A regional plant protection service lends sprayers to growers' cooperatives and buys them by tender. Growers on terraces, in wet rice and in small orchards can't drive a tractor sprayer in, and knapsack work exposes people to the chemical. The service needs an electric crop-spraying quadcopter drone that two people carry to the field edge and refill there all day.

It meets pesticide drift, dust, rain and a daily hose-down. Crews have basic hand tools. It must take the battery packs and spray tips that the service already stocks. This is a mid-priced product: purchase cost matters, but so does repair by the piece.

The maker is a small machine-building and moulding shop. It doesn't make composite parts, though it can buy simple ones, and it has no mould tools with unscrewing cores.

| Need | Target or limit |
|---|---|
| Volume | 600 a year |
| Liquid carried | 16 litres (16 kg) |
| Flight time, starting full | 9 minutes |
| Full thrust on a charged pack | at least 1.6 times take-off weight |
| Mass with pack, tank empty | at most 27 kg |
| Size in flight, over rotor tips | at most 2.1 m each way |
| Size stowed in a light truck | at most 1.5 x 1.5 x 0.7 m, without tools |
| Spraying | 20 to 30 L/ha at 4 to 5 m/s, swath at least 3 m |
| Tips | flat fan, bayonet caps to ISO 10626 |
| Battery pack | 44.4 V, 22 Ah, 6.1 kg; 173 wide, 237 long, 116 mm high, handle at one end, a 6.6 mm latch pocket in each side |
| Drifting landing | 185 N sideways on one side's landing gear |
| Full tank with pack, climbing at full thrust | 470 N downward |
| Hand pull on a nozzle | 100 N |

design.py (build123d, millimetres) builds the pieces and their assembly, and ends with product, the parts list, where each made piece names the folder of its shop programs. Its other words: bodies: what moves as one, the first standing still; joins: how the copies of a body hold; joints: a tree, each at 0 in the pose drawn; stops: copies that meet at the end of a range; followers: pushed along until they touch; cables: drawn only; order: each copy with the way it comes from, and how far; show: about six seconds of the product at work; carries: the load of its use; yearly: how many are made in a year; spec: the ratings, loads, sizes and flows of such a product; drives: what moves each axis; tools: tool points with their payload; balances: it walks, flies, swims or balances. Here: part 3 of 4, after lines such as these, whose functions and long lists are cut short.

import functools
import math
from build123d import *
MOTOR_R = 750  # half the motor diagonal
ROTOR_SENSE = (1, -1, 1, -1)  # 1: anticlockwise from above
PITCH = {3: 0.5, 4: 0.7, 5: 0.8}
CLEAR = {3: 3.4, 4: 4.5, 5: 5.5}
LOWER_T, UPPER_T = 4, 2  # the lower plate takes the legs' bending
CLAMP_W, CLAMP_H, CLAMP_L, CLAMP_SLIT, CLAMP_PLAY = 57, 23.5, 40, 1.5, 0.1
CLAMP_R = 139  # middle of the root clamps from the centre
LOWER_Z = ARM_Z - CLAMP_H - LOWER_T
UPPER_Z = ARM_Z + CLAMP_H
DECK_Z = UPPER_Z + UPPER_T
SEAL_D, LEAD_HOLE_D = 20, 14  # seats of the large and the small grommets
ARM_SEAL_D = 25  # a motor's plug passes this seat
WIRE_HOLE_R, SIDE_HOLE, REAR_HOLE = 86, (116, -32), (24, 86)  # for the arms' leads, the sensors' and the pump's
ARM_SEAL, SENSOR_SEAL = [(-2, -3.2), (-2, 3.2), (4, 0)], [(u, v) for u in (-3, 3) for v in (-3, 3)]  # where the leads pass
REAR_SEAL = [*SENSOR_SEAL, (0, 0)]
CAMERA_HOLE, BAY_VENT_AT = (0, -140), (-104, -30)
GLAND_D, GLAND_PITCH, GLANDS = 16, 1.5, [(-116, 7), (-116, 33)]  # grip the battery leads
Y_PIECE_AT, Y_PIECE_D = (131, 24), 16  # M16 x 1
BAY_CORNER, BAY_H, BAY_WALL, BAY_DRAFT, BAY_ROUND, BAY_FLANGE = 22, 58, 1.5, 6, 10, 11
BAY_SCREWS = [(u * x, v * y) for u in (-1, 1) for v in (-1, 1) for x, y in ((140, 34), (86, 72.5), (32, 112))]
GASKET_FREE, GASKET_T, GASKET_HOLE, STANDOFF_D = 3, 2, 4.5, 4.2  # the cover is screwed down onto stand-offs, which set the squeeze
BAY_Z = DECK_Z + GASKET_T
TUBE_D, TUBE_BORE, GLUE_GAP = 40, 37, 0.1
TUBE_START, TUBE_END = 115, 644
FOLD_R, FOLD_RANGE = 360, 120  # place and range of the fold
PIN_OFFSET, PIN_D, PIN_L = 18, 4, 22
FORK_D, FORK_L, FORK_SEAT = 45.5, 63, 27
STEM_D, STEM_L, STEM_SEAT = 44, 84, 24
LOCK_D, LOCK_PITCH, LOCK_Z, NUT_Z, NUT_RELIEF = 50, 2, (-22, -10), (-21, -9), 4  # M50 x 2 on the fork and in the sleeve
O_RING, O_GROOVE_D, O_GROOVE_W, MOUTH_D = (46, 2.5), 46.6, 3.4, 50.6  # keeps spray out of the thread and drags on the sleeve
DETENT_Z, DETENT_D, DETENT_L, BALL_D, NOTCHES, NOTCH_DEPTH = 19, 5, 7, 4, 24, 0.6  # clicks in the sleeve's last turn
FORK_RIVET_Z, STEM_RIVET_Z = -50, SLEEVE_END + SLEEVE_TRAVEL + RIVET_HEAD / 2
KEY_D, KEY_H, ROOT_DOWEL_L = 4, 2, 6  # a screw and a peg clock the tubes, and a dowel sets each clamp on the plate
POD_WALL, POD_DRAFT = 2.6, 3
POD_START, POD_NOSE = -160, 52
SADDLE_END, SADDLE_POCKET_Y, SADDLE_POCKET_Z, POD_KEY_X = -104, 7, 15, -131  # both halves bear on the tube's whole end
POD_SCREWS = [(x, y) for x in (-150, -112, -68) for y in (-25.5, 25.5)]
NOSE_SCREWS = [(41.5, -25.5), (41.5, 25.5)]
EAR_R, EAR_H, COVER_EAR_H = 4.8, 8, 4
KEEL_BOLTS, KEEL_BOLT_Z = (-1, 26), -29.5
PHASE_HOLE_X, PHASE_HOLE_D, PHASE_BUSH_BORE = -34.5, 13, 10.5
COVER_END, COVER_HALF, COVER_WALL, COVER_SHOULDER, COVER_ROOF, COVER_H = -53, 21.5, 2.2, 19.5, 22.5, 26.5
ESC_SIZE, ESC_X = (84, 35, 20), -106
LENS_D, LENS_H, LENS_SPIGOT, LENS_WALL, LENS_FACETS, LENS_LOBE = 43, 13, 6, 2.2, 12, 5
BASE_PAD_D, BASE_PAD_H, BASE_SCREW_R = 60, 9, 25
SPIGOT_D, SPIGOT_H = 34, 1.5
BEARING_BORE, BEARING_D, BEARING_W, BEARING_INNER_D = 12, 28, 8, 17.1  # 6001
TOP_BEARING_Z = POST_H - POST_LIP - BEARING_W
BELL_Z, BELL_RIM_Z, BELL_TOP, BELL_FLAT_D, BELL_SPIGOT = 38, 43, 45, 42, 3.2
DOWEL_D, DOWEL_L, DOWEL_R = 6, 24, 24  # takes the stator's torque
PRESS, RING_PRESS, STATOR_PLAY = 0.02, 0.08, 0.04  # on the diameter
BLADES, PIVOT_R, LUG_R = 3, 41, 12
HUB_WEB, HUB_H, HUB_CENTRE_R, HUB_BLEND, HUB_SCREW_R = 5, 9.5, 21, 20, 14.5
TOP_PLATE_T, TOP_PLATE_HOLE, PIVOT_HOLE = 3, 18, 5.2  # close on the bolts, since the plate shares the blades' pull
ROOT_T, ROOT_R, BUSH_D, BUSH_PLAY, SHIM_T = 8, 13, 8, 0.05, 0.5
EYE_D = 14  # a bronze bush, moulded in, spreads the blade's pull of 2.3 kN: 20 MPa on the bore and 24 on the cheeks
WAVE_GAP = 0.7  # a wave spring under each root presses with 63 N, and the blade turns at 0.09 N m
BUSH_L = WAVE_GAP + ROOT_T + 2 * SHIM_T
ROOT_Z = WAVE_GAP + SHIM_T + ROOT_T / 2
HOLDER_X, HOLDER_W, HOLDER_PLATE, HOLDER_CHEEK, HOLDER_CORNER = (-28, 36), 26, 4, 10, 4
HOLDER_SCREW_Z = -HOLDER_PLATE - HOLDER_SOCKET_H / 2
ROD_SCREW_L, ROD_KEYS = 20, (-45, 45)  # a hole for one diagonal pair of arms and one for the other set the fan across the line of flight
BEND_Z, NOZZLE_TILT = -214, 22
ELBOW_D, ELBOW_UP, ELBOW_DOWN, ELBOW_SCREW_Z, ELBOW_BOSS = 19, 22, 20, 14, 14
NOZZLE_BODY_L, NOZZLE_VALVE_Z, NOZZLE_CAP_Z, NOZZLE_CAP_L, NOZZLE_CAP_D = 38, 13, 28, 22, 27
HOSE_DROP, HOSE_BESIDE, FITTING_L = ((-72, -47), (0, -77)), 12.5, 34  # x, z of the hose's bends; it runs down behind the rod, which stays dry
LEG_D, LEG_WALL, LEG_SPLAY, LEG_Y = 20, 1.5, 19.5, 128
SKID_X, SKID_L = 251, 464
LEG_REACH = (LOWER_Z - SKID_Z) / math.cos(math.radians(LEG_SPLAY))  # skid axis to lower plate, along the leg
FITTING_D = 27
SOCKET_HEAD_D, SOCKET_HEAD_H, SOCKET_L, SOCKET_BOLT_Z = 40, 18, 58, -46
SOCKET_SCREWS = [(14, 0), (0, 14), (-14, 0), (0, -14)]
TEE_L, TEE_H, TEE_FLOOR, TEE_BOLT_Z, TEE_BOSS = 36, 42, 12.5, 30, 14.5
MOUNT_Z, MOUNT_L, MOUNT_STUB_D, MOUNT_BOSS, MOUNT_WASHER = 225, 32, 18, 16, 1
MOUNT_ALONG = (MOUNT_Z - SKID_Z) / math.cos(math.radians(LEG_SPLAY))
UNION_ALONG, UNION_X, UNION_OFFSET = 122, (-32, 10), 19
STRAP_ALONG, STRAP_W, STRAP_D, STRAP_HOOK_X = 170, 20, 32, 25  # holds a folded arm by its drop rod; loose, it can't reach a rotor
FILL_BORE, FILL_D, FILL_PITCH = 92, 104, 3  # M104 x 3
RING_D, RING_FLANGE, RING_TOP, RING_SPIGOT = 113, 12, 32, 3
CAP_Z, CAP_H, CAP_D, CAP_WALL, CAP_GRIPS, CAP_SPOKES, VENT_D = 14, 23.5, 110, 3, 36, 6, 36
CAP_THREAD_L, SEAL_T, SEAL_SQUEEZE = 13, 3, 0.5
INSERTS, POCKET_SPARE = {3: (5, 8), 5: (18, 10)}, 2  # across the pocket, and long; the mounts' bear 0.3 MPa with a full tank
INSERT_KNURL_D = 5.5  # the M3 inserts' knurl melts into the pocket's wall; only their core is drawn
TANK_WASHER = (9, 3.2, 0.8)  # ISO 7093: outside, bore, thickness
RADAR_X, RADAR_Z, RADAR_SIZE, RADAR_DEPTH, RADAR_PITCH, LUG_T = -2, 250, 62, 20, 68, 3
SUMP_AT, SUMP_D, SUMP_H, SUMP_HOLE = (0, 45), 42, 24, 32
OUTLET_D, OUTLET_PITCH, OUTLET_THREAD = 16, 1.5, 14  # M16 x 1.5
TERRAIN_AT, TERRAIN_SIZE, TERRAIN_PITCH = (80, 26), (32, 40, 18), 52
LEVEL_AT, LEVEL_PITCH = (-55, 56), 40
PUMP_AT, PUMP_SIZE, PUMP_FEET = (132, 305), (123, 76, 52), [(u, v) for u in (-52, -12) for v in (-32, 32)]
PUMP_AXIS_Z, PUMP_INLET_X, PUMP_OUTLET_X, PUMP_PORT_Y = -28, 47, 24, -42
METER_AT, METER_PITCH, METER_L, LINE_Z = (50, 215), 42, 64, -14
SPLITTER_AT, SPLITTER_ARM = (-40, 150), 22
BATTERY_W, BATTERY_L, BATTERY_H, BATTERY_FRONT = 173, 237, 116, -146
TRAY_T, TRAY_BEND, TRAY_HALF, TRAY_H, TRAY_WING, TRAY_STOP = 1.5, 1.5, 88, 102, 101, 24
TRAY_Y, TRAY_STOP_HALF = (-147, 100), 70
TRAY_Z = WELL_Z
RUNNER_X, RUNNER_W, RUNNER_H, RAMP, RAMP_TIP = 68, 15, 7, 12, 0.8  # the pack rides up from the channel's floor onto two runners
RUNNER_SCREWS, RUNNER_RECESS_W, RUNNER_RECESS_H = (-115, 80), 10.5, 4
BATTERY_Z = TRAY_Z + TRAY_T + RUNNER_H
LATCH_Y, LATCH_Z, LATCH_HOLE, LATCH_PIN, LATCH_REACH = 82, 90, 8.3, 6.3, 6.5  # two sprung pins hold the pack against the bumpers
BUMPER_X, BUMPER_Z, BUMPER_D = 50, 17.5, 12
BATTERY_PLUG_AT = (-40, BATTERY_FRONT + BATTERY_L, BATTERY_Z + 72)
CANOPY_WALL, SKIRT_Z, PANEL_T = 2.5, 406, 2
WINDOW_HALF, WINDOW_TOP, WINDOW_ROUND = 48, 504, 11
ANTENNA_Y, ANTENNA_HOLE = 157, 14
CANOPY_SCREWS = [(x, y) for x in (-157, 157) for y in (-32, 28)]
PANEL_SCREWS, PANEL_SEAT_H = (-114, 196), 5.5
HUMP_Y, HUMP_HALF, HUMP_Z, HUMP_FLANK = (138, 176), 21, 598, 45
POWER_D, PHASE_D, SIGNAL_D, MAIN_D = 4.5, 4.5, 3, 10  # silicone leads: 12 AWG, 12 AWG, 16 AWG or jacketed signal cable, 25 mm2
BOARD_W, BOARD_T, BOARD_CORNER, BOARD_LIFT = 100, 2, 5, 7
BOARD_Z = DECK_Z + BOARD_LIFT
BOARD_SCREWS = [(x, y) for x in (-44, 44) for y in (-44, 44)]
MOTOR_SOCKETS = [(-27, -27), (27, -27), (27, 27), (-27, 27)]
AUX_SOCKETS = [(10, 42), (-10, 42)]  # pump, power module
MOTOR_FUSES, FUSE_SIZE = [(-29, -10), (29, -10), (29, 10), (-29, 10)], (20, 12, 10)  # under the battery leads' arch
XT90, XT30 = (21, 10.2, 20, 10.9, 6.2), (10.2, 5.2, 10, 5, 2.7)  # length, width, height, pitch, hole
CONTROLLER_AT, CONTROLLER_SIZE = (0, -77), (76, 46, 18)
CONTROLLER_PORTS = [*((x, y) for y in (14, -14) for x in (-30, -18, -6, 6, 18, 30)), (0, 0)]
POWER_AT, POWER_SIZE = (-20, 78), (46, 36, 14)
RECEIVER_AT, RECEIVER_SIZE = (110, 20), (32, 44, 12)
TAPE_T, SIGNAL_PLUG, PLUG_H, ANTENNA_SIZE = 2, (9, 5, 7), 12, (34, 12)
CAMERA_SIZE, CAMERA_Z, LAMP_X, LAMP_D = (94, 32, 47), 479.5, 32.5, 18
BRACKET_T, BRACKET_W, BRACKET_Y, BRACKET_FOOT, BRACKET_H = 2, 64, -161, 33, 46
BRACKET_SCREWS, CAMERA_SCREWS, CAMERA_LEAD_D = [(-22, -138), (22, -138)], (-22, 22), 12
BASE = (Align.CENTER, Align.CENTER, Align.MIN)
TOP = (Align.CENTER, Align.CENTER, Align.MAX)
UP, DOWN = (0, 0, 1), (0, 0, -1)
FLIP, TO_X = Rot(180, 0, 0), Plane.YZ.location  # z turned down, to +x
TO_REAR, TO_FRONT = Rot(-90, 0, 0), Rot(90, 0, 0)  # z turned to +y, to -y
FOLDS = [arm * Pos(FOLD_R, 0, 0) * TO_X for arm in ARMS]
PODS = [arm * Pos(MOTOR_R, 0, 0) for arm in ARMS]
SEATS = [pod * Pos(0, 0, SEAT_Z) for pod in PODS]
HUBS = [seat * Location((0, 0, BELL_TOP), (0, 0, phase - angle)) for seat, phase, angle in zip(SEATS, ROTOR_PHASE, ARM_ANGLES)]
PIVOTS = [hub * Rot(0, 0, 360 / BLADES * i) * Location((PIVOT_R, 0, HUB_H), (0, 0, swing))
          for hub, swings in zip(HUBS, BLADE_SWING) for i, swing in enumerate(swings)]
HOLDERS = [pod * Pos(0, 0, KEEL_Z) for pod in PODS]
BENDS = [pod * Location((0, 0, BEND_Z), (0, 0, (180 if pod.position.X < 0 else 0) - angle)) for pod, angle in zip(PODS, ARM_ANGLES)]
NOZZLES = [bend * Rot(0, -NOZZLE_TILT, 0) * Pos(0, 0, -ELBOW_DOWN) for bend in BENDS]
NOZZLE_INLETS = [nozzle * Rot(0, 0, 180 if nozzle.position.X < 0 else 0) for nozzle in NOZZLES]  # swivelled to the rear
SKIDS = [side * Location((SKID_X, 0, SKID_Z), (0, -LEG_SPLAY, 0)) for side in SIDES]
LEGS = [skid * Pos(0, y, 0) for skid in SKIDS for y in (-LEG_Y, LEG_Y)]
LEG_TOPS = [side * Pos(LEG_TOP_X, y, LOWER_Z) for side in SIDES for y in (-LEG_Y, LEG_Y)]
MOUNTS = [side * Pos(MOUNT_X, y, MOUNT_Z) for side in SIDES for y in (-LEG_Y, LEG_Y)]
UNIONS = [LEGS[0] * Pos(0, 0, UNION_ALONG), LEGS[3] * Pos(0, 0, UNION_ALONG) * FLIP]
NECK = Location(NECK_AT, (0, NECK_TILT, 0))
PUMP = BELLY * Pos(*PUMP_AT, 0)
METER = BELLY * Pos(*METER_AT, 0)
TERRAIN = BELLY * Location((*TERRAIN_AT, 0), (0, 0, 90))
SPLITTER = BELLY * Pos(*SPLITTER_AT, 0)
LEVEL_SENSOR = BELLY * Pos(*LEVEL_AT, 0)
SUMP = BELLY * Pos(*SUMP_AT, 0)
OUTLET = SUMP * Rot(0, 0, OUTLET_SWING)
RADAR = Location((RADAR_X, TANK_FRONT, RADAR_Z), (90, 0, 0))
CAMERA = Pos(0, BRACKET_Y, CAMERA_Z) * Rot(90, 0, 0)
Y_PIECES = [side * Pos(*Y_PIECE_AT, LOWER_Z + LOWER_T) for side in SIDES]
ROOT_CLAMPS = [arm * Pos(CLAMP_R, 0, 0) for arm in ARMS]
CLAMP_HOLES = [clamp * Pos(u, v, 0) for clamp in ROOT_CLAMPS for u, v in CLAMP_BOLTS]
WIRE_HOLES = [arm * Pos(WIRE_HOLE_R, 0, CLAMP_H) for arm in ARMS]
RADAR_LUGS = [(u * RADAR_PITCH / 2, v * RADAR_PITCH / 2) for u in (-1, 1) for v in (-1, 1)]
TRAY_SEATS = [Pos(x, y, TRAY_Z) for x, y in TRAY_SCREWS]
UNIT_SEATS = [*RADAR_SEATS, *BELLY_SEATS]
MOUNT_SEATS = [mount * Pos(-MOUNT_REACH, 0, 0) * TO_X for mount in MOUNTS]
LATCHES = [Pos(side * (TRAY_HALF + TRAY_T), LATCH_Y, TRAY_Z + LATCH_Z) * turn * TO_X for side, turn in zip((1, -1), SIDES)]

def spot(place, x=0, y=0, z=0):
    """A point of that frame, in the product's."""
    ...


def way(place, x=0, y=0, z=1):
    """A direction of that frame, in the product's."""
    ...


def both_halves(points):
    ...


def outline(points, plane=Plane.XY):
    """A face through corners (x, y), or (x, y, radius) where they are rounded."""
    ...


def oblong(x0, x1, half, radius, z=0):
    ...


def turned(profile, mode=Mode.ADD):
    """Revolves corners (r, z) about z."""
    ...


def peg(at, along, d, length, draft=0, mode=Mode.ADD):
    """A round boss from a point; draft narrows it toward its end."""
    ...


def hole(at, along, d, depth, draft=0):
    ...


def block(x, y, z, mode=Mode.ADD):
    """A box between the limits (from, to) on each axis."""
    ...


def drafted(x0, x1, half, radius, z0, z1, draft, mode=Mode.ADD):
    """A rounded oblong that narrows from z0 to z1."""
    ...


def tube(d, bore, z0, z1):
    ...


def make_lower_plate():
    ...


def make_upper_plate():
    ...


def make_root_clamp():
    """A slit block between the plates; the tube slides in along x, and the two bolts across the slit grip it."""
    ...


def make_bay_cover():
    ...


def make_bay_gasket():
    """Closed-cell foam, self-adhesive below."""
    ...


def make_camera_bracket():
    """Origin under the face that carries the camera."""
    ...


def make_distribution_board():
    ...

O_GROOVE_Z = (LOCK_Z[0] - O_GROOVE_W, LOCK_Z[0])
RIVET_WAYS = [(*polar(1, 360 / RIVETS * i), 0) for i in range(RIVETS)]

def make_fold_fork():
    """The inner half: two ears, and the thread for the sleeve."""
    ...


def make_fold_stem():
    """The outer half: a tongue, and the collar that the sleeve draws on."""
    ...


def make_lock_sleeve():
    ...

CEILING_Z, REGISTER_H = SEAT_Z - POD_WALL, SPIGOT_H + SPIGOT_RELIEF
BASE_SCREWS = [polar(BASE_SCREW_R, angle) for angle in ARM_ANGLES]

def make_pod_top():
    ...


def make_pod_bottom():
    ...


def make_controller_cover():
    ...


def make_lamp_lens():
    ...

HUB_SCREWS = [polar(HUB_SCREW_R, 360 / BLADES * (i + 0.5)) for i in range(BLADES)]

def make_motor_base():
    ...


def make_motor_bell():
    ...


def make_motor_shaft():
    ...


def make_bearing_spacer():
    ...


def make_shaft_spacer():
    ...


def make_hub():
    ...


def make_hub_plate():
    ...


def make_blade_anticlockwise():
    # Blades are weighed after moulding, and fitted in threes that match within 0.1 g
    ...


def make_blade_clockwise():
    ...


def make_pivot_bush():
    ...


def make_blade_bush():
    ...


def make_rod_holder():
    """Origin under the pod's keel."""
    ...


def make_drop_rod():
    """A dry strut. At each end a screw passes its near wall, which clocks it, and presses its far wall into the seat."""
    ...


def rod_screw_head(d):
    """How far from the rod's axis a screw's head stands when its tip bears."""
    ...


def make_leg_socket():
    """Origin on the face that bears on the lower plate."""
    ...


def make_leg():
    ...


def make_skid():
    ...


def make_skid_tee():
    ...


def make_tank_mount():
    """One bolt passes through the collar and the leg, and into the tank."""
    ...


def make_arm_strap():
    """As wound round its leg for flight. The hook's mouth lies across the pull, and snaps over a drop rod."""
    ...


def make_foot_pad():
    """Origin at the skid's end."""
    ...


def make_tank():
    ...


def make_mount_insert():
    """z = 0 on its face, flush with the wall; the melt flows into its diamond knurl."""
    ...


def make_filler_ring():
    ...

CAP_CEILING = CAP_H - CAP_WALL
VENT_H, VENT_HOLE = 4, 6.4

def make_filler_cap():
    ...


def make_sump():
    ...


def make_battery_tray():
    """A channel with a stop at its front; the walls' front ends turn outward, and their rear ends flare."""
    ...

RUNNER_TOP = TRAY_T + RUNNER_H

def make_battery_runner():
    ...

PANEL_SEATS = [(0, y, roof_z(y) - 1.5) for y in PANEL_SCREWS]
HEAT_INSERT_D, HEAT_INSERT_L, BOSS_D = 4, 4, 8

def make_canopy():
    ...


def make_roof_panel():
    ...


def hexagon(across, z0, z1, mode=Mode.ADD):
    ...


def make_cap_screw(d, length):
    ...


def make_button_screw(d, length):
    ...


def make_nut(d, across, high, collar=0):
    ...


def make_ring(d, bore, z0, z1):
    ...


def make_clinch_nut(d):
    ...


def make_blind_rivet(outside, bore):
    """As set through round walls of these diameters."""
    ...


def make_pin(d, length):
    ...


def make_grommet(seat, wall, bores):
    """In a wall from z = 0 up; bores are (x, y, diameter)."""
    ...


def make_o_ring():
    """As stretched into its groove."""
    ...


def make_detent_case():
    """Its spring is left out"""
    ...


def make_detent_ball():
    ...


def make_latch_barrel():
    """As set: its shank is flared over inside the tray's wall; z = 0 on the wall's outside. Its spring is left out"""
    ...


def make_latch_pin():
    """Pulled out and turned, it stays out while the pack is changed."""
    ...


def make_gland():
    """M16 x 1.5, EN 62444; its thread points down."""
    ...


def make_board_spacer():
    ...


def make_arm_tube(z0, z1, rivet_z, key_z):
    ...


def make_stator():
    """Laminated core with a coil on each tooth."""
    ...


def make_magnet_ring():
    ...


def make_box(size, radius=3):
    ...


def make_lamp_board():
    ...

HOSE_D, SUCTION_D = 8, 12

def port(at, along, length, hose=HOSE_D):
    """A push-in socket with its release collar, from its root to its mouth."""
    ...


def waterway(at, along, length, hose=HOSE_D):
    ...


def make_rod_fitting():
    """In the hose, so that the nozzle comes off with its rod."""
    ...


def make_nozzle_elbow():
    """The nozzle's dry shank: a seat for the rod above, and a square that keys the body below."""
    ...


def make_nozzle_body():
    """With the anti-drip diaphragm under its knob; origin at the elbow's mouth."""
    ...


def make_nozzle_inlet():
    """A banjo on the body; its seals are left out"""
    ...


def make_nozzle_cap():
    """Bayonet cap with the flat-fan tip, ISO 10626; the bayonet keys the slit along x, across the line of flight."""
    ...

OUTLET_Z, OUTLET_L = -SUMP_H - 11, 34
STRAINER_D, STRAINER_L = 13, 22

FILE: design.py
def make_outlet_elbow():
    """With a drain plug; it unscrews with its strainer."""
    with BuildPart() as elbow:
        peg((0, 0, -SUMP_H), UP, OUTLET_D, OUTLET_THREAD)
        hexagon(20, -SUMP_H - 2, -SUMP_H)
        peg((0, 0, -SUMP_H), DOWN, 17, 20)
        port((0, 0, OUTLET_Z), (1, 0, 0), OUTLET_L, SUCTION_D)
        peg((18, 0, OUTLET_Z), DOWN, 10, 17)
        hole((0, 0, OUTLET_Z - 3), UP, STRAINER_D - 2, SUMP_H + OUTLET_THREAD)
        waterway((0, 0, OUTLET_Z), (1, 0, 0), OUTLET_L, SUCTION_D)
    return elbow.part


def make_strainer():
    """The cage of the thimble; its mesh is left out"""
    with BuildPart() as strainer:
        peg((0, 0, 0), UP, STRAINER_D, STRAINER_L)
        hole((0, 0, 0), UP, STRAINER_D - 2, STRAINER_L - 1)
        with Locations((0, 0, 1)), PolarLocations(0, 2, angular_range=180):
            Box(STRAINER_D, 7, STRAINER_L - 3, align=BASE, mode=Mode.SUBTRACT)
    return strainer.part


def make_cap_vent():
    """Lets air in, lets a warm tank's pressure off, and keeps the liquid in; z = 0 on the inside of the cap's dome."""
    with BuildPart() as vent:
        turned([(1, -2), (6, -2), (6, 0), (VENT_HOLE / 2, 0), (VENT_HOLE / 2, CAP_WALL), (VENT_HOLE / 2 + 0.6, CAP_WALL), (VENT_HOLE / 2 - 0.4, CAP_WALL + 1), (1, CAP_WALL + 1)])
    return vent.part


def pump_rotor(play):
    along = (1, 0, 0)
    peg((-PUMP_SIZE[0] / 2, 0, PUMP_AXIS_Z), along, 6 + play / 10, 70 + play, mode=Mode.SUBTRACT if play else Mode.ADD)
    peg((-44 - play, 0, PUMP_AXIS_Z), along, 22 + 2 * play, 36 + 2 * play, mode=Mode.SUBTRACT if play else Mode.ADD)
    peg((-3 - play, 0, PUMP_AXIS_Z + (0 if play else 1.5)), along, 14 + 8 * play, 8 + 2 * play, mode=Mode.SUBTRACT if play else Mode.ADD)


def make_pump_case():
    length, width, height = PUMP_SIZE
    with BuildPart() as case:
        extrude(oblong(-length / 2, 0, width / 2, 6), -LUG_T)
        peg((-length / 2, 0, PUMP_AXIS_Z), (1, 0, 0), height - 2, length - 30)
        extrude(outline([(y * 25, PUMP_AXIS_Z + z * 25, 9) for y, z in ((-1, -1), (1, -1), (1, 1), (-1, 1))], Plane.YZ.offset(8)), length / 2 - 8)
        for x, hose in ((PUMP_INLET_X, SUCTION_D), (PUMP_OUTLET_X, HOSE_D)):
            port((x, -20, PUMP_AXIS_Z), (0, -1, 0), -20 - PUMP_PORT_Y, hose)
            waterway((x, -16, PUMP_AXIS_Z), (0, -1, 0), -16 - PUMP_PORT_Y, hose)
        for u, v in PUMP_FEET:
            hole((u, v, 0), DOWN, CLEAR[4], LUG_T)
        pump_rotor(0.5)
    return case.part


def make_pump_rotor():
    """Shaft, magnet and the eccentric that works the diaphragm."""
    with BuildPart() as rotor:
        pump_rotor(0)
    return rotor.part


def feet(pitch):
    extrude(Rot(0, 0, 90) * oblong(-pitch / 2 - 5.5, pitch / 2 + 5.5, 5.5, 5), -LUG_T)
    for side in (1, -1):
        hole((0, side * pitch / 2, 0), DOWN, CLEAR[4], LUG_T)


def make_flow_meter():
    with BuildPart() as meter:
        feet(METER_PITCH)
        peg((0, 0, 0), DOWN, 31, 24)
        for side in (1, -1):
            port((0, 0, LINE_Z), (side, 0, 0), METER_L / 2)
        for side in (1, -1):
            waterway((0, 0, LINE_Z), (side, 0, 0), METER_L / 2)
    return meter.part


def make_empty_sensor():
    """Senses the liquid through the tank's wall."""
    with BuildPart() as sensor:
        feet(LEVEL_PITCH)
        peg((0, 0, 0), DOWN, 28, 12)
    return sensor.part


SPLITTER_PORTS = [(1, 0, 0), (-1, 0, 0), (0, 1, 0)]


def make_splitter():
    with BuildPart() as tee:
        extrude(Rot(0, 0, 90) * oblong(-19.5, 8, 5.5, 5), -LUG_T)
        block((-8, 8), (-8, 8), (LINE_Z - 8, 0))
        for along in SPLITTER_PORTS:
            port((0, 0, LINE_Z), along, SPLITTER_ARM)
        for along in SPLITTER_PORTS:
            waterway((0, 0, LINE_Z), along, SPLITTER_ARM)
        hole((0, -14, 0), DOWN, CLEAR[4], LUG_T)
    return tee.part


def make_hose_union():
    """On a clip that grips the leg."""
    middle, half = sum(UNION_X) / 2, (UNION_X[1] - UNION_X[0]) / 2
    with BuildPart() as union:
        tube(LEG_D + 5, LEG_D, -7, 7)
        block((-8.5, 8.5), (-LEG_D, 0), (-7, 7), Mode.SUBTRACT)
        block((-6, 6), (LEG_D / 2 + 1, UNION_OFFSET), (-4, 4))
        for side in (1, -1):
            port((middle, UNION_OFFSET, 0), (side, 0, 0), half)
        for side in (1, -1):
            waterway((middle, UNION_OFFSET, 0), (side, 0, 0), half)
    return union.part


Y_PORT, Y_STEM = (-22, 7.5, 9), 20


def make_y_piece():
    """A bulkhead fitting: in from below, two outlets above the plate."""
    with BuildPart() as piece:
        extrude(oblong(-10, 10, 15, 3), 17)
        peg((0, 0, 0), DOWN, Y_PIECE_D, Y_STEM - 2.5)
        port((0, 0, 0), DOWN, Y_STEM)
        for side in (1, -1):
            port((0, side * Y_PORT[1], Y_PORT[2]), (-1, 0, 0), -Y_PORT[0])
        for side in (1, -1):
            waterway((2, side * Y_PORT[1], Y_PORT[2]), (-1, 0, 0), 2 - Y_PORT[0])
        hole((0, -Y_PORT[1], Y_PORT[2]), (0, 1, 0), 5, 2 * Y_PORT[1])
        waterway((0, 0, Y_PORT[2] + 1), DOWN, Y_STEM + Y_PORT[2] + 1)
    return piece.part


# ================================================================ battery and avionics
BATTERY_SOCKET, BATTERY_BUTTON_Z = (18, 12, 36), 46


def make_battery():
    """Origin under the middle of its front face."""
    half = BATTERY_W / 2
    with BuildPart() as battery:
        for inset, y0, y1 in ((1.5, 0, BATTERY_L), (0, 2, 16), (0, BATTERY_L - 16, BATTERY_L - 2)):
            extrude(outline(both_halves([(half - inset, 0, 4), (half - inset, BATTERY_H, 4)]), Plane.XZ.offset(-y1)), y1 - y0)
        for top, bottom, z, depth in ((44, 32, 86, 1), (32, 26, 97, 2)):
            extrude(outline(both_halves([(bottom, z), (top, BATTERY_H - 8)]), Plane.XZ), -depth, mode=Mode.SUBTRACT)
        extrude(outline([(0, 0), (2, 0), (0, 2)], Plane.YZ), half, both=True, mode=Mode.SUBTRACT)
        for side in (1, -1):
            for z0, z1 in ((12, 32), (38, 102), (107, 111)):  # between the corners' ribs
                block(sorted((side * (half - 5), side * half)), (0, 16), (z0, z1), Mode.SUBTRACT)
            hole((side * half, LATCH_Y - BATTERY_FRONT, TRAY_Z + LATCH_Z - BATTERY_Z), (-side, 0, 0), LATCH_PIN + 0.3, LATCH_REACH)
        hole((0, 0, BATTERY_BUTTON_Z), (0, 1, 0), 11, 2)
        peg((0, 0.5, BATTERY_BUTTON_Z), (0, 1, 0), 8, 2)
        with Locations((BATTERY_PLUG_AT[0], BATTERY_L - BATTERY_SOCKET[1] / 2, BATTERY_PLUG_AT[2] - BATTERY_Z)):
            Box(*BATTERY_SOCKET, mode=Mode.SUBTRACT)
        handle = [(55, BATTERY_L), (50, BATTERY_L + 36, 12), (-50, BATTERY_L + 36, 12), (-55, BATTERY_L), (-44, BATTERY_L), (-41, BATTERY_L + 26, 5), (41, BATTERY_L + 26, 5), (44, BATTERY_L)]
        extrude(outline(handle, Plane.XY.offset(28)), 16)
    return battery.part


BATTERY_PLUG_L, BATTERY_POLES = 36, (-8, 8)


def make_battery_plug():
    width, depth, height = BATTERY_SOCKET
    with BuildPart() as plug:
        block((-width / 2 - PRESS, width / 2 + PRESS), (-depth, 0), (-height / 2, height / 2))
        block((-width / 2 - 2, width / 2 + 2), (0, BATTERY_PLUG_L), (-height / 2 - 2, height / 2 + 2))
        for z in BATTERY_POLES:
            hole((0, -depth, z), (0, 1, 0), MAIN_D + 0.2, depth + BATTERY_PLUG_L)
    return plug.part


def keyed(size, inset, z):
    """Outline of an XT plug: two corners are cut off, so that it fits one way only."""
    x, y = size[0] / 2 - inset, size[1] / 2 - inset
    return outline([(-x, -y), (x - y * 0.7, -y), (x, -y * 0.3), (x, y * 0.3), (x - y * 0.7, y), (-x, y)], Plane.XY.offset(z))


def make_power_socket(size):
    with BuildPart() as socket:
        extrude(keyed(size, 0, 0), size[2])
        extrude(keyed(size, 0.8, size[2] / 2), size[2], mode=Mode.SUBTRACT)
        for side in (1, -1):
            peg((side * size[3] / 2, 0, 0), DOWN, size[4] - 0.1, BOARD_T + 1.5)
    return socket.part


def make_power_plug(size):
    with BuildPart() as plug:
        extrude(keyed(size, 0.8 - PRESS, size[2] / 2), size[2] / 2)
        extrude(keyed(size, 0, size[2]), PLUG_H)
    return plug.part


def make_flight_controller():
    with BuildPart() as controller:
        add(make_box(CONTROLLER_SIZE, 5))
        chamfer(controller.edges().group_by(Axis.Z)[-1], 1.5)
        with Locations(*((x, y, CONTROLLER_SIZE[2]) for x, y in CONTROLLER_PORTS)):
            Box(*SIGNAL_PLUG[:2], 4, align=TOP, mode=Mode.SUBTRACT)
    return controller.part


def make_signal_plug():
    with BuildPart() as plug:
        with Locations((0, 0, -4)):
            Box(SIGNAL_PLUG[0] + 2 * PRESS, SIGNAL_PLUG[1], SIGNAL_PLUG[2] + 4, align=BASE)
    return plug.part


def make_puck(d, height):
    with BuildPart() as puck:
        turned([(0, 0), (d / 2, 0), (d / 2, height, 2), (0, height)])
    return puck.part


def make_camera():
    """Origin on its back; it looks along z."""
    width, depth, height = CAMERA_SIZE
    with BuildPart() as camera:
        extrude(outline(both_halves([(width / 2, -height / 2, 3), (width / 2, height / 2, WINDOW_ROUND)])), depth)
        turned([(0, depth), (13, depth), (11, depth + 5), (6, depth + 5), (5, depth + 3), (0, depth + 4.5)])
        for side in (1, -1):
            peg((side * LAMP_X, 3, depth), UP, LAMP_D + 4, 2)
            hole((side * LAMP_X, 3, depth + 2), DOWN, LAMP_D, 5)
        for x in CAMERA_SCREWS:
            hole((x, 0, 0), UP, 3, 8)
    return camera.part


def make_head_lamp():
    with BuildPart() as lamp:
        turned([(0, -3), (LAMP_D / 2, -3), (LAMP_D / 2, 3.5, 1.2), (0, 4.5)])
    return lamp.part


RADAR_TAIL = 22


def make_front_radar():
    with BuildPart() as radar:
        add(make_box((RADAR_SIZE, RADAR_SIZE - 2, RADAR_DEPTH), 4))
        chamfer(radar.edges().group_by(Axis.Z)[-1], 1.5)
        with BuildSketch():
            for angle in (45, -45):
                SlotCenterToCenter(RADAR_PITCH * math.sqrt(2), 9, rotation=angle)
            with Locations(*RADAR_LUGS):
                Circle(CLEAR[4] / 2, mode=Mode.SUBTRACT)
        extrude(amount=LUG_T)
        peg((0, 2 - RADAR_SIZE / 2, RADAR_DEPTH / 2), (0, -1, 0), 18, 8, 20)
        peg((0, -RADAR_SIZE / 2, RADAR_DEPTH / 2), (0, -1, 0), 11, RADAR_TAIL, 3)
    return radar.part


def make_terrain_radar():
    with BuildPart() as radar:
        feet(TERRAIN_PITCH)
        drafted(-TERRAIN_SIZE[0] / 2, TERRAIN_SIZE[0] / 2, TERRAIN_SIZE[1] / 2, 4, 0, -TERRAIN_SIZE[2], 4)
    return radar.part


# ================================================================ assembly
CANOPY_BOSSES = [Pos(x, y, DECK_Z) for x, y in CANOPY_SCREWS]
BOARD_TOP = BOARD_Z + BOARD_T
MOTOR_PLUGS = [Pos(x, y, BOARD_TOP) for x, y in MOTOR_SOCKETS]
AUX_PLUGS = [Pos(x, y, BOARD_TOP) for x, y in AUX_SOCKETS]
SIGNAL_PLUGS = [Pos(CONTROLLER_AT[0] + x, CONTROLLER_AT[1] + y, DECK_Z + TAPE_T + CONTROLLER_SIZE[2]) for x, y in CONTROLLER_PORTS]
ANTENNA = Pos(0, ANTENNA_Y, HUMP_Z - PANEL_T) * FLIP
HOSE_BENDS = [[Vector(spot(pod, x, y * math.copysign(1, way(pod, 0, 1, 0)[1]), z)) for (x, z), y in zip(HOSE_DROP, (0, HOSE_BESIDE))] for pod in PODS]
ROD_FITTINGS = [Plane(a + (b - a) * 0.45, z_dir=b - a).location for a, b in HOSE_BENDS]
DETENTS = [fold * Pos(0, 0, DETENT_Z) * TO_FRONT for fold in FOLDS]
LENSES = [pod * Pos(POD_NOSE - 0.5, 0, 0) * TO_X for pod in PODS]
ESC_Z = COVER_ROOF - COVER_WALL - ESC_SIZE[2]
CAP = NECK * Pos(0, 0, CAP_Z)

BLADE_PLACES = {sense: [pivot * Pos(0, 0, ROOT_Z) for i, pivot in enumerate(PIVOTS) if ROTOR_SENSE[i // BLADES] == sense] for sense in (1, -1)}


def copies(part, places):
    return [part.moved(place) for place in places]


if __name__ == "__main__":
    button_4x10, button_3x6, button_3x8, button_3x10 = (make_button_screw(*size) for size in ((4, 10), (3, 6), (3, 8), (3, 10)))
    cap_4x10, cap_4x35, lock_nut = make_cap_screw(4, 10), make_cap_screw(4, 35), make_nut(4, 7, 3.2, 1.8)
    rivet_turns = [Plane((0, 0, 0), z_dir=outward).location for outward in RIVET_WAYS]
    bearing_places = [seat * Pos(0, 0, z) for seat in SEATS for z in (-SPIGOT_H, TOP_BEARING_Z)]
    shaft_ends = [end for seat in SEATS for end in (seat * Pos(0, 0, -SPIGOT_H) * FLIP, seat * Pos(0, 0, BELL_TOP + HUB_WEB))]
    rotors = [hub * Pos(0, 0, -BELL_TOP) for hub in HUBS]
    tee_bolts = [leg * Pos(0, 0, z) * TO_X for leg in LEGS for z in (0, TEE_BOLT_Z)]
    leg_bolts = [leg * Pos(0, 0, LEG_REACH + SOCKET_BOLT_Z) * turn for leg, turn in zip(LEGS, 2 * (TO_FRONT, TO_REAR))]
    keel_bolts = [pod * Pos(x, 0, KEEL_BOLT_Z) * (TO_REAR if sense > 0 else TO_FRONT) for pod, sense in zip(PODS, ROTOR_SENSE) for x in KEEL_BOLTS]
    assembly = Compound(children=[
        Pos(0, 0, LOWER_Z) * make_lower_plate(),  # Lower plate-1
        Pos(0, 0, UPPER_Z) * make_upper_plate(),  # Upper plate-1
        Pos(*SIDE_HOLE, LOWER_Z) * make_grommet(SEAL_D, LOWER_T, [(0, 0, SEAL_D - 4)]),  # Lower grommet-1
        *copies(make_grommet(LEAD_HOLE_D, LOWER_T, [(0, 0, MAIN_D + 0.5)]), [*(Pos(x, y, LOWER_Z) for x, y in GLANDS), Pos(*CAMERA_HOLE, UPPER_Z)]),  # Lead grommet
        Pos(0, ANTENNA_Y, UPPER_Z) * make_grommet(LEAD_HOLE_D, UPPER_T, [(0, 0, MAIN_D + 0.5)]),  # Antenna grommet-1
        Pos(*SIDE_HOLE, UPPER_Z) * make_grommet(SEAL_D, UPPER_T, [(u, v, SIGNAL_D) for u, v in SENSOR_SEAL]),  # Upper grommet-1
        Pos(*REAR_HOLE, UPPER_Z) * make_grommet(SEAL_D, UPPER_T, [(u, v, SIGNAL_D) for u, v in REAR_SEAL]),  # Rear grommet-1
        *copies(make_grommet(ARM_SEAL_D, UPPER_T, [(u, v, d) for (u, v), d in zip(ARM_SEAL, (POWER_D, POWER_D, SIGNAL_D))]), WIRE_HOLES),  # Arm grommet
        Pos(*BAY_VENT_AT, UPPER_Z) * make_grommet(LEAD_HOLE_D, UPPER_T, []),  # Bay vent-1
        *copies(make_gland(), [Pos(x, y, UPPER_Z) * FLIP for x, y in GLANDS]),  # Lead gland
        *copies(make_nut(GLAND_D, 22, 5), [Pos(x, y, DECK_Z) for x, y in GLANDS]),  # Gland nut
        *copies(make_root_clamp(), ROOT_CLAMPS),  # Root clamp
        *copies(make_pin(KEY_D, ROOT_DOWEL_L), [clamp * Pos(0, 0, -CLAMP_H - ROOT_DOWEL_L / 2) for clamp in ROOT_CLAMPS]),  # Root key
        *copies(make_button_screw(KEY_D, 8), [clamp * Pos(0, 0, CLAMP_H + UPPER_T) for clamp in ROOT_CLAMPS]),  # Tube screw
        *copies(make_cap_screw(4, 55), [place * Pos(0, 0, CLAMP_H + UPPER_T) for place in CLAMP_HOLES]),  # Clamp bolt
        *copies(make_clinch_nut(4), [place * Pos(0, 0, -CLAMP_H - LOWER_T) * FLIP for place in CLAMP_HOLES]),  # Clamp nut
        *copies(make_arm_tube(TUBE_START - FOLD_R, -FORK_SEAT, FORK_RIVET_Z, CLAMP_R - FOLD_R), FOLDS),  # Inner tube
        *copies(make_arm_tube(STEM_SEAT, TUBE_END - FOLD_R, STEM_RIVET_Z, MOTOR_R + POD_KEY_X - FOLD_R), FOLDS),  # Outer tube
        *copies(make_fold_fork(), FOLDS),  # Fold fork
        *copies(make_fold_stem(), FOLDS),  # Fold stem
        *copies(make_pin(PIN_D, PIN_L), [fold * Pos(PIN_OFFSET, -PIN_L / 2, 0) * TO_REAR for fold in FOLDS]),  # Fold pin
        *copies(make_lock_sleeve(), FOLDS),  # Lock sleeve
        *copies(make_o_ring(), [fold * Pos(0, 0, sum(O_GROOVE_Z) / 2) for fold in FOLDS]),  # Sleeve seal
        *copies(make_detent_case(), DETENTS),  # Detent case
        *copies(make_detent_ball(), DETENTS),  # Detent ball
        *copies(make_blind_rivet(FORK_D, TUBE_BORE), [fold * Pos(0, 0, FORK_RIVET_Z) * turn * Pos(0, 0, FORK_D / 2) for fold in FOLDS for turn in rivet_turns]),  # Fork rivet
        *copies(make_blind_rivet(STEM_D, TUBE_BORE), [fold * Pos(0, 0, STEM_RIVET_Z) * turn * Pos(0, 0, STEM_D / 2) for fold in FOLDS for turn in rivet_turns]),  # Stem rivet
        *copies(make_pod_top(), PODS),  # Pod top
        *copies(make_pod_bottom(), PODS),  # Pod bottom
        *copies(make_controller_cover(), SEATS),  # Controller cover
        *copies(make_box(ESC_SIZE), [seat * Pos(ESC_X, 0, ESC_Z) for seat in SEATS]),  # Speed controller
        *copies(cap_4x35, [seat * Pos(x, y, COVER_EAR_H) for seat in SEATS for x, y in POD_SCREWS]),  # Pod screw
        *copies(make_cap_screw(4, 16), [pod * Pos(x, y, -EAR_H) * FLIP for pod in PODS for x, y in NOSE_SCREWS]),  # Nose screw
        *copies(make_lamp_lens(), LENSES),  # Lamp lens
        *copies(make_lamp_board(), [lens * Pos(0, 0, -LENS_SPIGOT) for lens in LENSES]),  # Lamp board
        *copies(make_motor_base(), SEATS),  # Motor base
        *copies(cap_4x10, [pod * Pos(x, y, CEILING_Z) * FLIP for pod in PODS for x, y in BASE_SCREWS]),  # Motor screw
        *copies(make_ring(PHASE_HOLE_D + 0.2, PHASE_BUSH_BORE, -POD_WALL, BASE_PAD_H), [seat * Pos(PHASE_HOLE_X, 0, 0) for seat in SEATS]),  # Lead bush
        *copies(make_pin(DOWEL_D, DOWEL_L), [seat * Pos(DOWEL_R, 0, 0.5) for seat in SEATS]),  # Stator dowel
        *copies(make_stator(), SEATS),  # Stator
        *copies(make_ring(BEARING_D, BEARING_INNER_D + 0.1, 0, BEARING_W), bearing_places),  # Bearing outer ring
        *copies(make_ring(BEARING_INNER_D, BEARING_BORE, 0, BEARING_W), bearing_places),  # Bearing inner ring
        *copies(make_bearing_spacer(), [seat * Pos(0, 0, BEARING_W - SPIGOT_H) for seat in SEATS]),  # Bearing spacer
        *copies(make_shaft_spacer(), [rotor * Pos(0, 0, BEARING_W - SPIGOT_H) for rotor in rotors]),  # Shaft spacer
        *copies(make_motor_shaft(), rotors),  # Motor shaft
        *copies(make_motor_bell(), rotors),  # Motor bell
        *copies(make_magnet_ring(), rotors),  # Magnet ring
        *copies(make_ring(15, 5.3, 0, 1.2), shaft_ends),  # Shaft washer
        *copies(make_cap_screw(5, 10), [end * Pos(0, 0, 1.2) for end in shaft_ends]),  # Shaft screw
        *copies(make_hub(), HUBS),  # Hub
        *copies(cap_4x10, [hub * Pos(x, y, HUB_WEB) for hub in HUBS for x, y in HUB_SCREWS]),  # Hub screw
        *copies(make_pivot_bush(), PIVOTS),  # Pivot bush
        *copies(make_ring(16, 8.4, 0, WAVE_GAP), PIVOTS),  # Wave washer
        *copies(make_ring(20, BUSH_D + 0.2, 0, SHIM_T), [pivot * Pos(0, 0, z) for pivot in PIVOTS for z in (WAVE_GAP, BUSH_L - SHIM_T)]),  # Friction washer
        *copies(make_blade_anticlockwise(), BLADE_PLACES[1]),  # Blade anticlockwise
        *copies(make_blade_clockwise(), BLADE_PLACES[-1]),  # Blade clockwise
        *copies(make_blade_bush(), [pivot * Pos(0, 0, ROOT_Z) for pivot in PIVOTS]),  # Blade bush
        *copies(make_hub_plate(), [hub * Pos(0, 0, HUB_H + BUSH_L) for hub in HUBS]),  # Hub plate
        *copies(make_cap_screw(5, 20), [pivot * Pos(0, 0, BUSH_L + TOP_PLATE_T) for pivot in PIVOTS]),  # Pivot bolt
        *copies(make_rod_holder(), HOLDERS),  # Rod holder
        *copies(cap_4x35, [bolt * FLIP * Pos(0, 0, HOLDER_W / 2) for bolt in keel_bolts]),  # Keel bolt
        *copies(lock_nut, [bolt * Pos(0, 0, HOLDER_W / 2) for bolt in keel_bolts]),  # Keel nut
        *copies(make_rod_fitting(), ROD_FITTINGS),  # Rod fitting
        *copies(make_drop_rod(), [bend * Pos(0, 0, -BEND_Z) for bend in BENDS]),  # Drop rod
        *copies(make_button_screw(4, ROD_SCREW_L), [holder * Pos(rod_screw_head(4), 0, HOLDER_SCREW_Z) * TO_X for holder in HOLDERS]),  # Holder screw
        *copies(make_nozzle_elbow(), BENDS),  # Nozzle elbow
        *copies(make_button_screw(3, ROD_SCREW_L), [bend * Pos(0, -rod_screw_head(3), ELBOW_SCREW_Z) * TO_FRONT for bend in BENDS]),  # Elbow screw
        *copies(make_nozzle_body(), NOZZLES),  # Nozzle body
        *copies(make_nozzle_inlet(), NOZZLE_INLETS),  # Nozzle inlet
        *copies(make_nozzle_cap(), [nozzle * Pos(0, 0, -NOZZLE_CAP_Z) for nozzle in NOZZLES]),  # Nozzle cap
        *copies(make_leg_socket(), [leg * Pos(0, 0, LEG_REACH) for leg in LEGS]),  # Leg socket
        *copies(button_4x10, [top * Pos(u, v, LOWER_T) for top in LEG_TOPS for u, v in SOCKET_SCREWS]),  # Socket screw
        *copies(make_leg(), LEGS),  # Leg
        *copies(cap_4x35, [bolt * Pos(0, 0, FITTING_D / 2) for bolt in leg_bolts]),  # Leg bolt
        *copies(lock_nut, [bolt * FLIP * Pos(0, 0, FITTING_D / 2) for bolt in leg_bolts]),  # Leg nut
        *copies(make_skid_tee(), LEGS),  # Skid tee
        *copies(make_skid(), SKIDS),  # Skid
        *copies(cap_4x35, [bolt * Pos(0, 0, TEE_BOSS) for bolt in tee_bolts]),  # Tee bolt
        *copies(lock_nut, [bolt * FLIP * Pos(0, 0, TEE_BOSS) for bolt in tee_bolts]),  # Tee nut
        *copies(make_foot_pad(), [skid * turn * Pos(0, 0, SKID_L / 2) for skid in SKIDS for turn in (TO_FRONT, TO_REAR)]),  # Foot pad
        *copies(make_tank_mount(), [leg * Pos(0, 0, MOUNT_ALONG) for leg in LEGS]),  # Tank mount
        *copies(make_ring(10, 5.3, 0, MOUNT_WASHER), [mount * Pos(MOUNT_BOSS, 0, 0) * TO_X for mount in MOUNTS]),  # Mount washer
        *copies(make_cap_screw(5, 55), [mount * Pos(MOUNT_BOSS + MOUNT_WASHER, 0, 0) * TO_X for mount in MOUNTS]),  # Mount bolt
        make_tank(),  # Tank-1
        *copies(make_mount_insert(), [*MOUNT_SEATS, *TRAY_SEATS]),  # Mount insert
        *copies(make_ring(INSERTS[3][0] + RING_PRESS, 3, -INSERTS[3][1], 0), UNIT_SEATS),  # Tank insert
        NECK * make_filler_ring(),  # Filler ring-1
        CAP * make_filler_cap(),  # Filler cap-1
        NECK * Pos(0, 0, RING_TOP - SEAL_SQUEEZE) * make_ring(FILL_D - FILL_PITCH, FILL_BORE - 4, 0, SEAL_T),  # Cap gasket-1
        CAP * Pos(0, 0, CAP_CEILING + VENT_H) * make_cap_vent(),  # Cap vent-1
        SUMP * make_sump(),  # Sump-1
        SUMP * Pos(0, 0, OUTLET_THREAD - SUMP_H) * make_strainer(),  # Strainer-1
        OUTLET * make_outlet_elbow(),  # Outlet elbow-1
        PUMP * make_pump_case(),  # Pump case-1
        PUMP * make_pump_rotor(),  # Pump rotor-1
        METER * make_flow_meter(),  # Flow meter-1
        SPLITTER * make_splitter(),  # Splitter-1
        TERRAIN * make_terrain_radar(),  # Terrain radar-1
        LEVEL_SENSOR * make_empty_sensor(),  # Empty sensor-1
        RADAR * make_front_radar(),  # Front radar-1
        *copies(make_ring(*TANK_WASHER[:2], 0, TANK_WASHER[2]), [seat * Pos(0, 0, LUG_T) for seat in UNIT_SEATS]),  # Tank washer
        *copies(button_3x10, [seat * Pos(0, 0, LUG_T + TANK_WASHER[2]) for seat in UNIT_SEATS]),  # Tank screw
        *copies(make_arm_strap(), [leg * Pos(0, 0, STRAP_ALONG) for leg in LEGS]),  # Arm strap
        *copies(make_hose_union(), UNIONS),  # Hose union
        *copies(make_y_piece(), Y_PIECES),  # Y piece
        *copies(make_nut(Y_PIECE_D, 24, 8), [place * Pos(0, 0, -LOWER_T) * FLIP for place in Y_PIECES]),  # Y piece nut
        Pos(0, 0, TRAY_Z) * make_battery_tray(),  # Battery tray-1
        *copies(make_battery_runner(), [Pos(x - RUNNER_W / 2, 0, TRAY_Z) * TO_X for x in (-RUNNER_X, RUNNER_X)]),  # Battery runner
        *copies(make_button_screw(5, 12), [seat * Pos(0, 0, RUNNER_TOP - RUNNER_RECESS_H) for seat in TRAY_SEATS]),  # Tray screw
        *copies(make_puck(BUMPER_D, 3), [Pos(x, TRAY_Y[0] - TRAY_BEND, TRAY_Z + BUMPER_Z) * TO_REAR for x in (-BUMPER_X, BUMPER_X)]),  # Battery bumper
        *copies(make_latch_barrel(), LATCHES),  # Latch barrel
        *copies(make_latch_pin(), LATCHES),  # Latch pin
        Pos(0, BATTERY_FRONT, BATTERY_Z) * make_battery(),  # Battery-1
        Pos(BATTERY_PLUG_AT) * make_battery_plug(),  # Battery plug-1
        Pos(0, 0, BOARD_Z) * make_distribution_board(),  # Distribution board-1
        *copies(make_board_spacer(), [Pos(x, y, DECK_Z) for x, y in BOARD_SCREWS]),  # Board spacer
        *copies(make_nut(3, 5.5, 2.4), [Pos(x, y, UPPER_Z) * FLIP for x, y in BOARD_SCREWS]),  # Spacer nut
        *copies(button_3x6, [Pos(x, y, BOARD_TOP) for x, y in BOARD_SCREWS]),  # Board screw
        *copies(make_power_socket(XT90), MOTOR_PLUGS),  # Motor socket
        *copies(make_power_plug(XT90), MOTOR_PLUGS),  # Motor plug
        *copies(make_box(FUSE_SIZE, 1), [Pos(x, y, BOARD_TOP) for x, y in MOTOR_FUSES]),  # Motor fuse
        *copies(make_power_socket(XT30), AUX_PLUGS),  # Auxiliary socket
        *copies(make_power_plug(XT30), AUX_PLUGS),  # Auxiliary plug
        Pos(*CONTROLLER_AT, DECK_Z) * make_box((*CONTROLLER_SIZE[:2], TAPE_T), 5),  # Controller pad-1
        Pos(*CONTROLLER_AT, DECK_Z + TAPE_T) * make_flight_controller(),  # Flight controller-1
        *copies(make_signal_plug(), SIGNAL_PLUGS),  # Signal plug
        Pos(*POWER_AT, DECK_Z) * make_box(POWER_SIZE),  # Power module-1
        Pos(*RECEIVER_AT, DECK_Z) * make_box(RECEIVER_SIZE),  # Receiver-1
        *copies(make_ring(STANDOFF_D, 3, 0, UPPER_T + GASKET_T), [Pos(x, y, UPPER_Z) for x, y in BAY_SCREWS]),  # Bay stand-off
        Pos(0, 0, DECK_Z) * make_bay_gasket(),  # Bay gasket-1
        Pos(0, 0, BAY_Z) * make_bay_cover(),  # Bay cover-1
        *copies(button_3x6, [Pos(x, y, BAY_Z + BAY_WALL) for x, y in BAY_SCREWS]),  # Bay screw
        Pos(0, BRACKET_Y, DECK_Z) * make_camera_bracket(),  # Camera bracket-1
        *copies(make_clinch_nut(3), [Pos(x, y, UPPER_Z) * FLIP for x, y in BRACKET_SCREWS]),  # Bracket nut
        *copies(button_3x6, [Pos(x, y, DECK_Z + BRACKET_T) for x, y in BRACKET_SCREWS]),  # Bracket screw
        CAMERA * make_camera(),  # Camera-1
        *copies(make_head_lamp(), [CAMERA * Pos(side * LAMP_X, 3, CAMERA_SIZE[1]) for side in (-1, 1)]),  # Head lamp
        *copies(button_3x8, [CAMERA * Pos(x, 0, -BRACKET_T) * FLIP for x in CAMERA_SCREWS]),  # Camera screw
        make_canopy(),  # Canopy-1
        *copies(make_ring(HEAT_INSERT_D, 3, -HEAT_INSERT_L, 0), [*(boss * FLIP for boss in CANOPY_BOSSES), *(Pos(seat) for seat in PANEL_SEATS)]),  # Canopy insert
        *copies(button_3x6, [boss * FLIP * Pos(0, 0, UPPER_T) for boss in CANOPY_BOSSES]),  # Canopy screw
        make_roof_panel(),  # Roof panel-1
        *copies(button_3x10, [Pos(x, y, z + PANEL_SEAT_H) for x, y, z in PANEL_SEATS]),  # Panel screw
        ANTENNA * make_puck(*ANTENNA_SIZE),  # Satellite antenna-1
    ])


# ================================================================ what the product is made of
def made(name, material, finish, **more):
    return {name: {"folder": name.lower().replace(" ", "_"), "material": material, "finish": finish, **more}}


def bought(name, what, finish=None, grams=None, **more):
    return {name: {"bought": what, **({"finish": finish} if finish else {}), **({"grams": grams} if grams else {}), **more}}


def fastener(name, standard, finish="stainless steel"):
    """A2 stainless throughout, since spray drifts onto everything."""
    return bought(name, standard, finish, material="stainless steel 304")


def thread(male, d, start, end, pitch=None):
    return {"male": male, "d": d, "pitch": pitch or PITCH[d], "from": list(start), "to": list(end)}


ALUMINIUM, SHEET, DIE_CAST, NYLON, STAINLESS = "aluminium 6061-T6", "aluminium 5052-H32", "aluminium A380", "PA6-GF30", "stainless steel 303"
BLACK, BLACK_PAINT, BLACK_PLASTIC, CARBON = "#1e1e20 anodised aluminium", "#1e1e20 paint", "#1c1c1e plastic", "#2a2b2f plastic"
STEEL, DARK_STEEL = "stainless steel", "blackened steel"
MOTOR = "frameless brushless outrunner motor 9015, 130 rpm/V, 44.4 V, 3.8 N m at 53 A, 3.3 kW peak"
PUMP_UNIT = "diaphragm pump with brushless motor and driver, 44.4 V 60 W, 5 L/min, 0.35 MPa"
CAMERA_UNIT = "camera 12 V 3 W with two LED lamps"
NOZZLE_UNIT = "spray nozzle with angled shank for a 14 mm rod, swivel push-in inlet for 8 mm hose, anti-drip valve, keyed bayonet cap and 110-015 flat-fan tip"
DETENT_UNIT = f"stainless press-in ball plunger {DETENT_D} x {DETENT_L}, spring 12 to 20 N"
LATCH_UNIT = f"flare-in spring plunger with lock-out, pin {LATCH_PIN}, spring 5 to 13 N"
OUTLET_UNIT = "swivel push-in elbow M16 x 1.5 for 12 mm hose, with captive seal, drain and 50 mesh thimble strainer"
PIECES = {
    **made("Lower plate", SHEET, BLACK), **made("Upper plate", ALUMINIUM, BLACK), **made("Root clamp", ALUMINIUM, BLACK), **made("Camera bracket", SHEET, BLACK),
    **made("Fold fork", ALUMINIUM, BLACK, threads=[thread(True, LOCK_D, (0, 0, LOCK_Z[1]), (0, 0, LOCK_Z[0]), LOCK_PITCH)]), **made("Fold stem", ALUMINIUM, BLACK),
    **made("Lock sleeve", ALUMINIUM, BLACK, threads=[thread(False, LOCK_D, (0, 0, NUT_Z[0]), (0, 0, NUT_Z[1]), LOCK_PITCH)]),
    **made("Pod top", DIE_CAST, BLACK_PAINT), **made("Pod bottom", DIE_CAST, BLACK_PAINT), **made("Controller cover", DIE_CAST, BLACK_PAINT), **made("Lamp lens", "PC", "clear"),
    **made("Motor base", ALUMINIUM, BLACK), **made("Motor bell", ALUMINIUM, BLACK), **made("Motor shaft", STAINLESS, STEEL), **made("Bearing spacer", ALUMINIUM, "aluminium"),
    **made("Shaft spacer", ALUMINIUM, "aluminium"), **made("Hub", ALUMINIUM, BLACK), **made("Hub plate", ALUMINIUM, BLACK), **made("Pivot bush", STAINLESS, STEEL),
    **made("Blade anticlockwise", NYLON, "#3f4351 plastic"), **made("Blade clockwise", NYLON, "#3f4351 plastic"),
    **made("Rod holder", ALUMINIUM, BLACK), **made("Drop rod", ALUMINIUM, "#c8643c anodised aluminium"),
    **made("Leg socket", ALUMINIUM, BLACK), **made("Leg", ALUMINIUM, BLACK), **made("Skid", ALUMINIUM, BLACK), **made("Skid tee", NYLON, BLACK_PLASTIC),
    **made("Tank mount", NYLON, BLACK_PLASTIC), **made("Foot pad", "foam", "#303034 rubber"),
    **made("Tank", "HDPE", "#e6e6ec plastic"), **made("Sump", "HDPE", "#e6e6ec plastic"), **made("Mount insert", ALUMINIUM, BLACK),
    **made("Filler ring", "HDPE", BLACK_PLASTIC, threads=[thread(True, FILL_D, (0, 0, RING_TOP), (0, 0, RING_FLANGE + 5), FILL_PITCH)]),
    **made("Filler cap", "PP", BLACK_PLASTIC, threads=[thread(False, FILL_D, (0, 0, 0), (0, 0, CAP_THREAD_L), FILL_PITCH)]),
    **made("Battery tray", SHEET, BLACK), **made("Battery runner", "acetal (POM)", BLACK_PLASTIC), **made("Distribution board", "FR4", "green"),
    **made("Bay cover", "ABS", BLACK_PLASTIC), **made("Bay gasket", "foam", "black rubber"),
    **made("Canopy", "ASA", "#e8c22e plastic"), **made("Roof panel", "ASA", "#383d4c plastic"),
    # The tubes come cut and drilled from their maker
    **bought("Inner tube", "carbon fibre tube 40 x 37 x 218", CARBON, 61, material="carbon fibre"),
    **bought("Outer tube", "carbon fibre tube 40 x 37 x 260", CARBON, 73, material="carbon fibre"),
    **bought("Stator", MOTOR, "copper", 330), **bought("Magnet ring", MOTOR, "blackened steel", 150),
    **bought("Speed controller", "potted speed controller 44.4 V 80 A, field-oriented", BLACK_PLASTIC, 105),
    **bought("Lamp board", "LED lamp module 12 V 1 W", "white plastic", 5),
    **bought("Bearing outer ring", "BEARING 6001"), **bought("Bearing inner ring", "BEARING 6001"),
    **bought("Fold pin", f"hardened dowel pin ISO 8734 {PIN_D} x {PIN_L}", STEEL, 2.3, material="stainless steel 420"),
    **bought("Shaft washer", "ISO 7093 washer 5.3 x 15 x 1.2", STEEL, 1.4, material="stainless steel 304"),
    **bought("Friction washer", "PTFE washer 8.2 x 20 x 0.5", BLACK_PLASTIC, 0.3, material="PTFE"),
    **bought("Fork rivet", "blind rivet 4 x 8", STEEL, 1.2, material="stainless steel 304", set=True),
    **bought("Stem rivet", "blind rivet 4 x 7", STEEL, 1, material="stainless steel 304", set=True),
    **bought("Sleeve seal", "ORING {}x{}".format(*O_RING), "black rubber", material="rubber EPDM"),
    **bought("Detent case", DETENT_UNIT, STEEL, 0.5), **bought("Detent ball", DETENT_UNIT, STEEL, 0.3),
    **bought("Latch barrel", LATCH_UNIT, STEEL, 4, material=STAINLESS, set=True), **bought("Latch pin", LATCH_UNIT, STEEL, 6),
    **bought("Blade bush", f"sintered bronze bush ISO 2795 {BUSH_D} x {EYE_D} x {ROOT_T}", "bronze", 5.5, material="sintered bronze"),
    **bought("Root key", f"ISO2338 {KEY_D}x{ROOT_DOWEL_L}"), **bought("Stator dowel", f"ISO2338 {DOWEL_D}x{DOWEL_L}"),
    **bought("Wave washer", "wave spring washer 8.4 x 16 x 0.3, free height 1.6, 70 N/mm", STEEL, 0.4, material="stainless spring steel 301"),
    **fastener("Clamp bolt", "ISO4762 M4x55"), **bought("Clamp nut", "CLINCH M4"), **fastener("Pod screw", "ISO4762 M4x35", DARK_STEEL), **fastener("Nose screw", "ISO4762 M4x16"),
    **fastener("Motor screw", "ISO4762 M4x10"), **fastener("Shaft screw", "ISO4762 M5x10"), **fastener("Hub screw", "ISO4762 M4x10"),
    **fastener("Pivot bolt", "ISO4762 M5x20", DARK_STEEL), **fastener("Keel bolt", "ISO4762 M4x35"), **fastener("Keel nut", "ISO10511 M4"),
    **fastener("Holder screw", "ISO7380 M4x20", DARK_STEEL), **fastener("Elbow screw", "ISO7380 M3x20"), **fastener("Tube screw", "ISO7380 M4x8"),
    **fastener("Socket screw", "ISO7380 M4x10"), **fastener("Leg bolt", "ISO4762 M4x35", DARK_STEEL), **fastener("Leg nut", "ISO10511 M4", DARK_STEEL),
    **fastener("Tee bolt", "ISO4762 M4x35", DARK_STEEL), **fastener("Tee nut", "ISO10511 M4", DARK_STEEL),
    **fastener("Mount bolt", "ISO4762 M5x55"), **fastener("Mount washer", "ISO7089 M5"), **fastener("Tank screw", "ISO7380 M3x10"), **fastener("Tray screw", "ISO7380 M5x12"),
    **fastener("Y piece nut", "ISO4035 M16x1"), **bought("Bay stand-off", "STANDOFF M3x4"), **fastener("Bay screw", "ISO7380 M3x6"),
    **fastener("Spacer nut", "ISO4032 M3"), **fastener("Board screw", "ISO7380 M3x6"), **bought("Bracket nut", "CLINCH M3"), **fastener("Bracket screw", "ISO7380 M3x6"),
    **fastener("Camera screw", "ISO7380 M3x8"), **bought("Canopy insert", "INSERT M3x4"), **fastener("Canopy screw", "ISO7380 M3x6"), **fastener("Panel screw", "ISO7380 M3x10"),
    **bought("Board spacer", f"hexagon spacer M3 x {BOARD_LIFT}, male-female", "brass", 1.5, threads=[thread(True, 3, (0, 0, 0), (0, 0, -6)), thread(False, 3, (0, 0, BOARD_LIFT), (0, 0, 2))]),
    **bought("Tank insert", f"knurled heat-set insert M3, {INSERT_KNURL_D} across x {INSERTS[3][1]}", "brass", 0.9, material="brass C360", threads=[thread(False, 3, (0, 0, 0), (0, 0, -INSERTS[3][1]))]),
    **bought("Tank washer", "ISO 7093 washer {1} x {0} x {2}".format(*TANK_WASHER), STEEL, 0.35, material="stainless steel 304"),
    **bought("Lead bush", "rubber cable bush 13 x 10.5 x 12", "black rubber", 0.7, material="rubber EPDM"),
    **bought("Lower grommet", "grommet 20 x 4", "black rubber", 1, material="rubber EPDM"), **bought("Lead grommet", "grommet 14 x 4", "black rubber", 0.7, material="rubber EPDM"),
    **bought("Antenna grommet", "grommet 14 x 2", "black rubber", 0.6, material="rubber EPDM"),
    **bought("Upper grommet", "slit sealing grommet 20 x 2 for four 3 mm leads, IP65", "black rubber", 2, material="rubber EPDM"),
    **bought("Rear grommet", "slit sealing grommet 20 x 2 for five 3 mm leads, IP65", "black rubber", 2, material="rubber EPDM"),
    **bought("Arm grommet", "slit sealing grommet 25 x 2 for two 4.5 mm leads and one of 3 mm, IP65", "black rubber", 2, material="rubber EPDM"),

    **bought("Bay vent", "snap-in membrane vent 14 x 2, IP67", "black rubber", 1, material="TPE"), **bought("Lead gland", "GLAND M16", BLACK_PLASTIC, 7, material="PA6"),
    **bought("Gland nut", "gland lock nut M16 x 1.5", BLACK_PLASTIC, 1.5, material="PA6", threads=[thread(False, GLAND_D, (0, 0, 0), (0, 0, 5), GLAND_PITCH)]),
    **bought("Battery bumper", "self-adhesive rubber bumper 12 x 3", "black rubber", 0.4, material="rubber EPDM"),
    **bought("Cap gasket", "flat gasket 88 x 101 x 3", "black rubber", 10, material="rubber FKM"),
    **bought("Cap vent", "snap-in two-way vent valve for a 6.4 mm hole, relieves at 1.5 kPa", "black rubber", 0.6, material="rubber FKM"),
    **bought("Rod fitting", "push-in union for 8 mm hose", "#27418c plastic", 6, material="PP"),
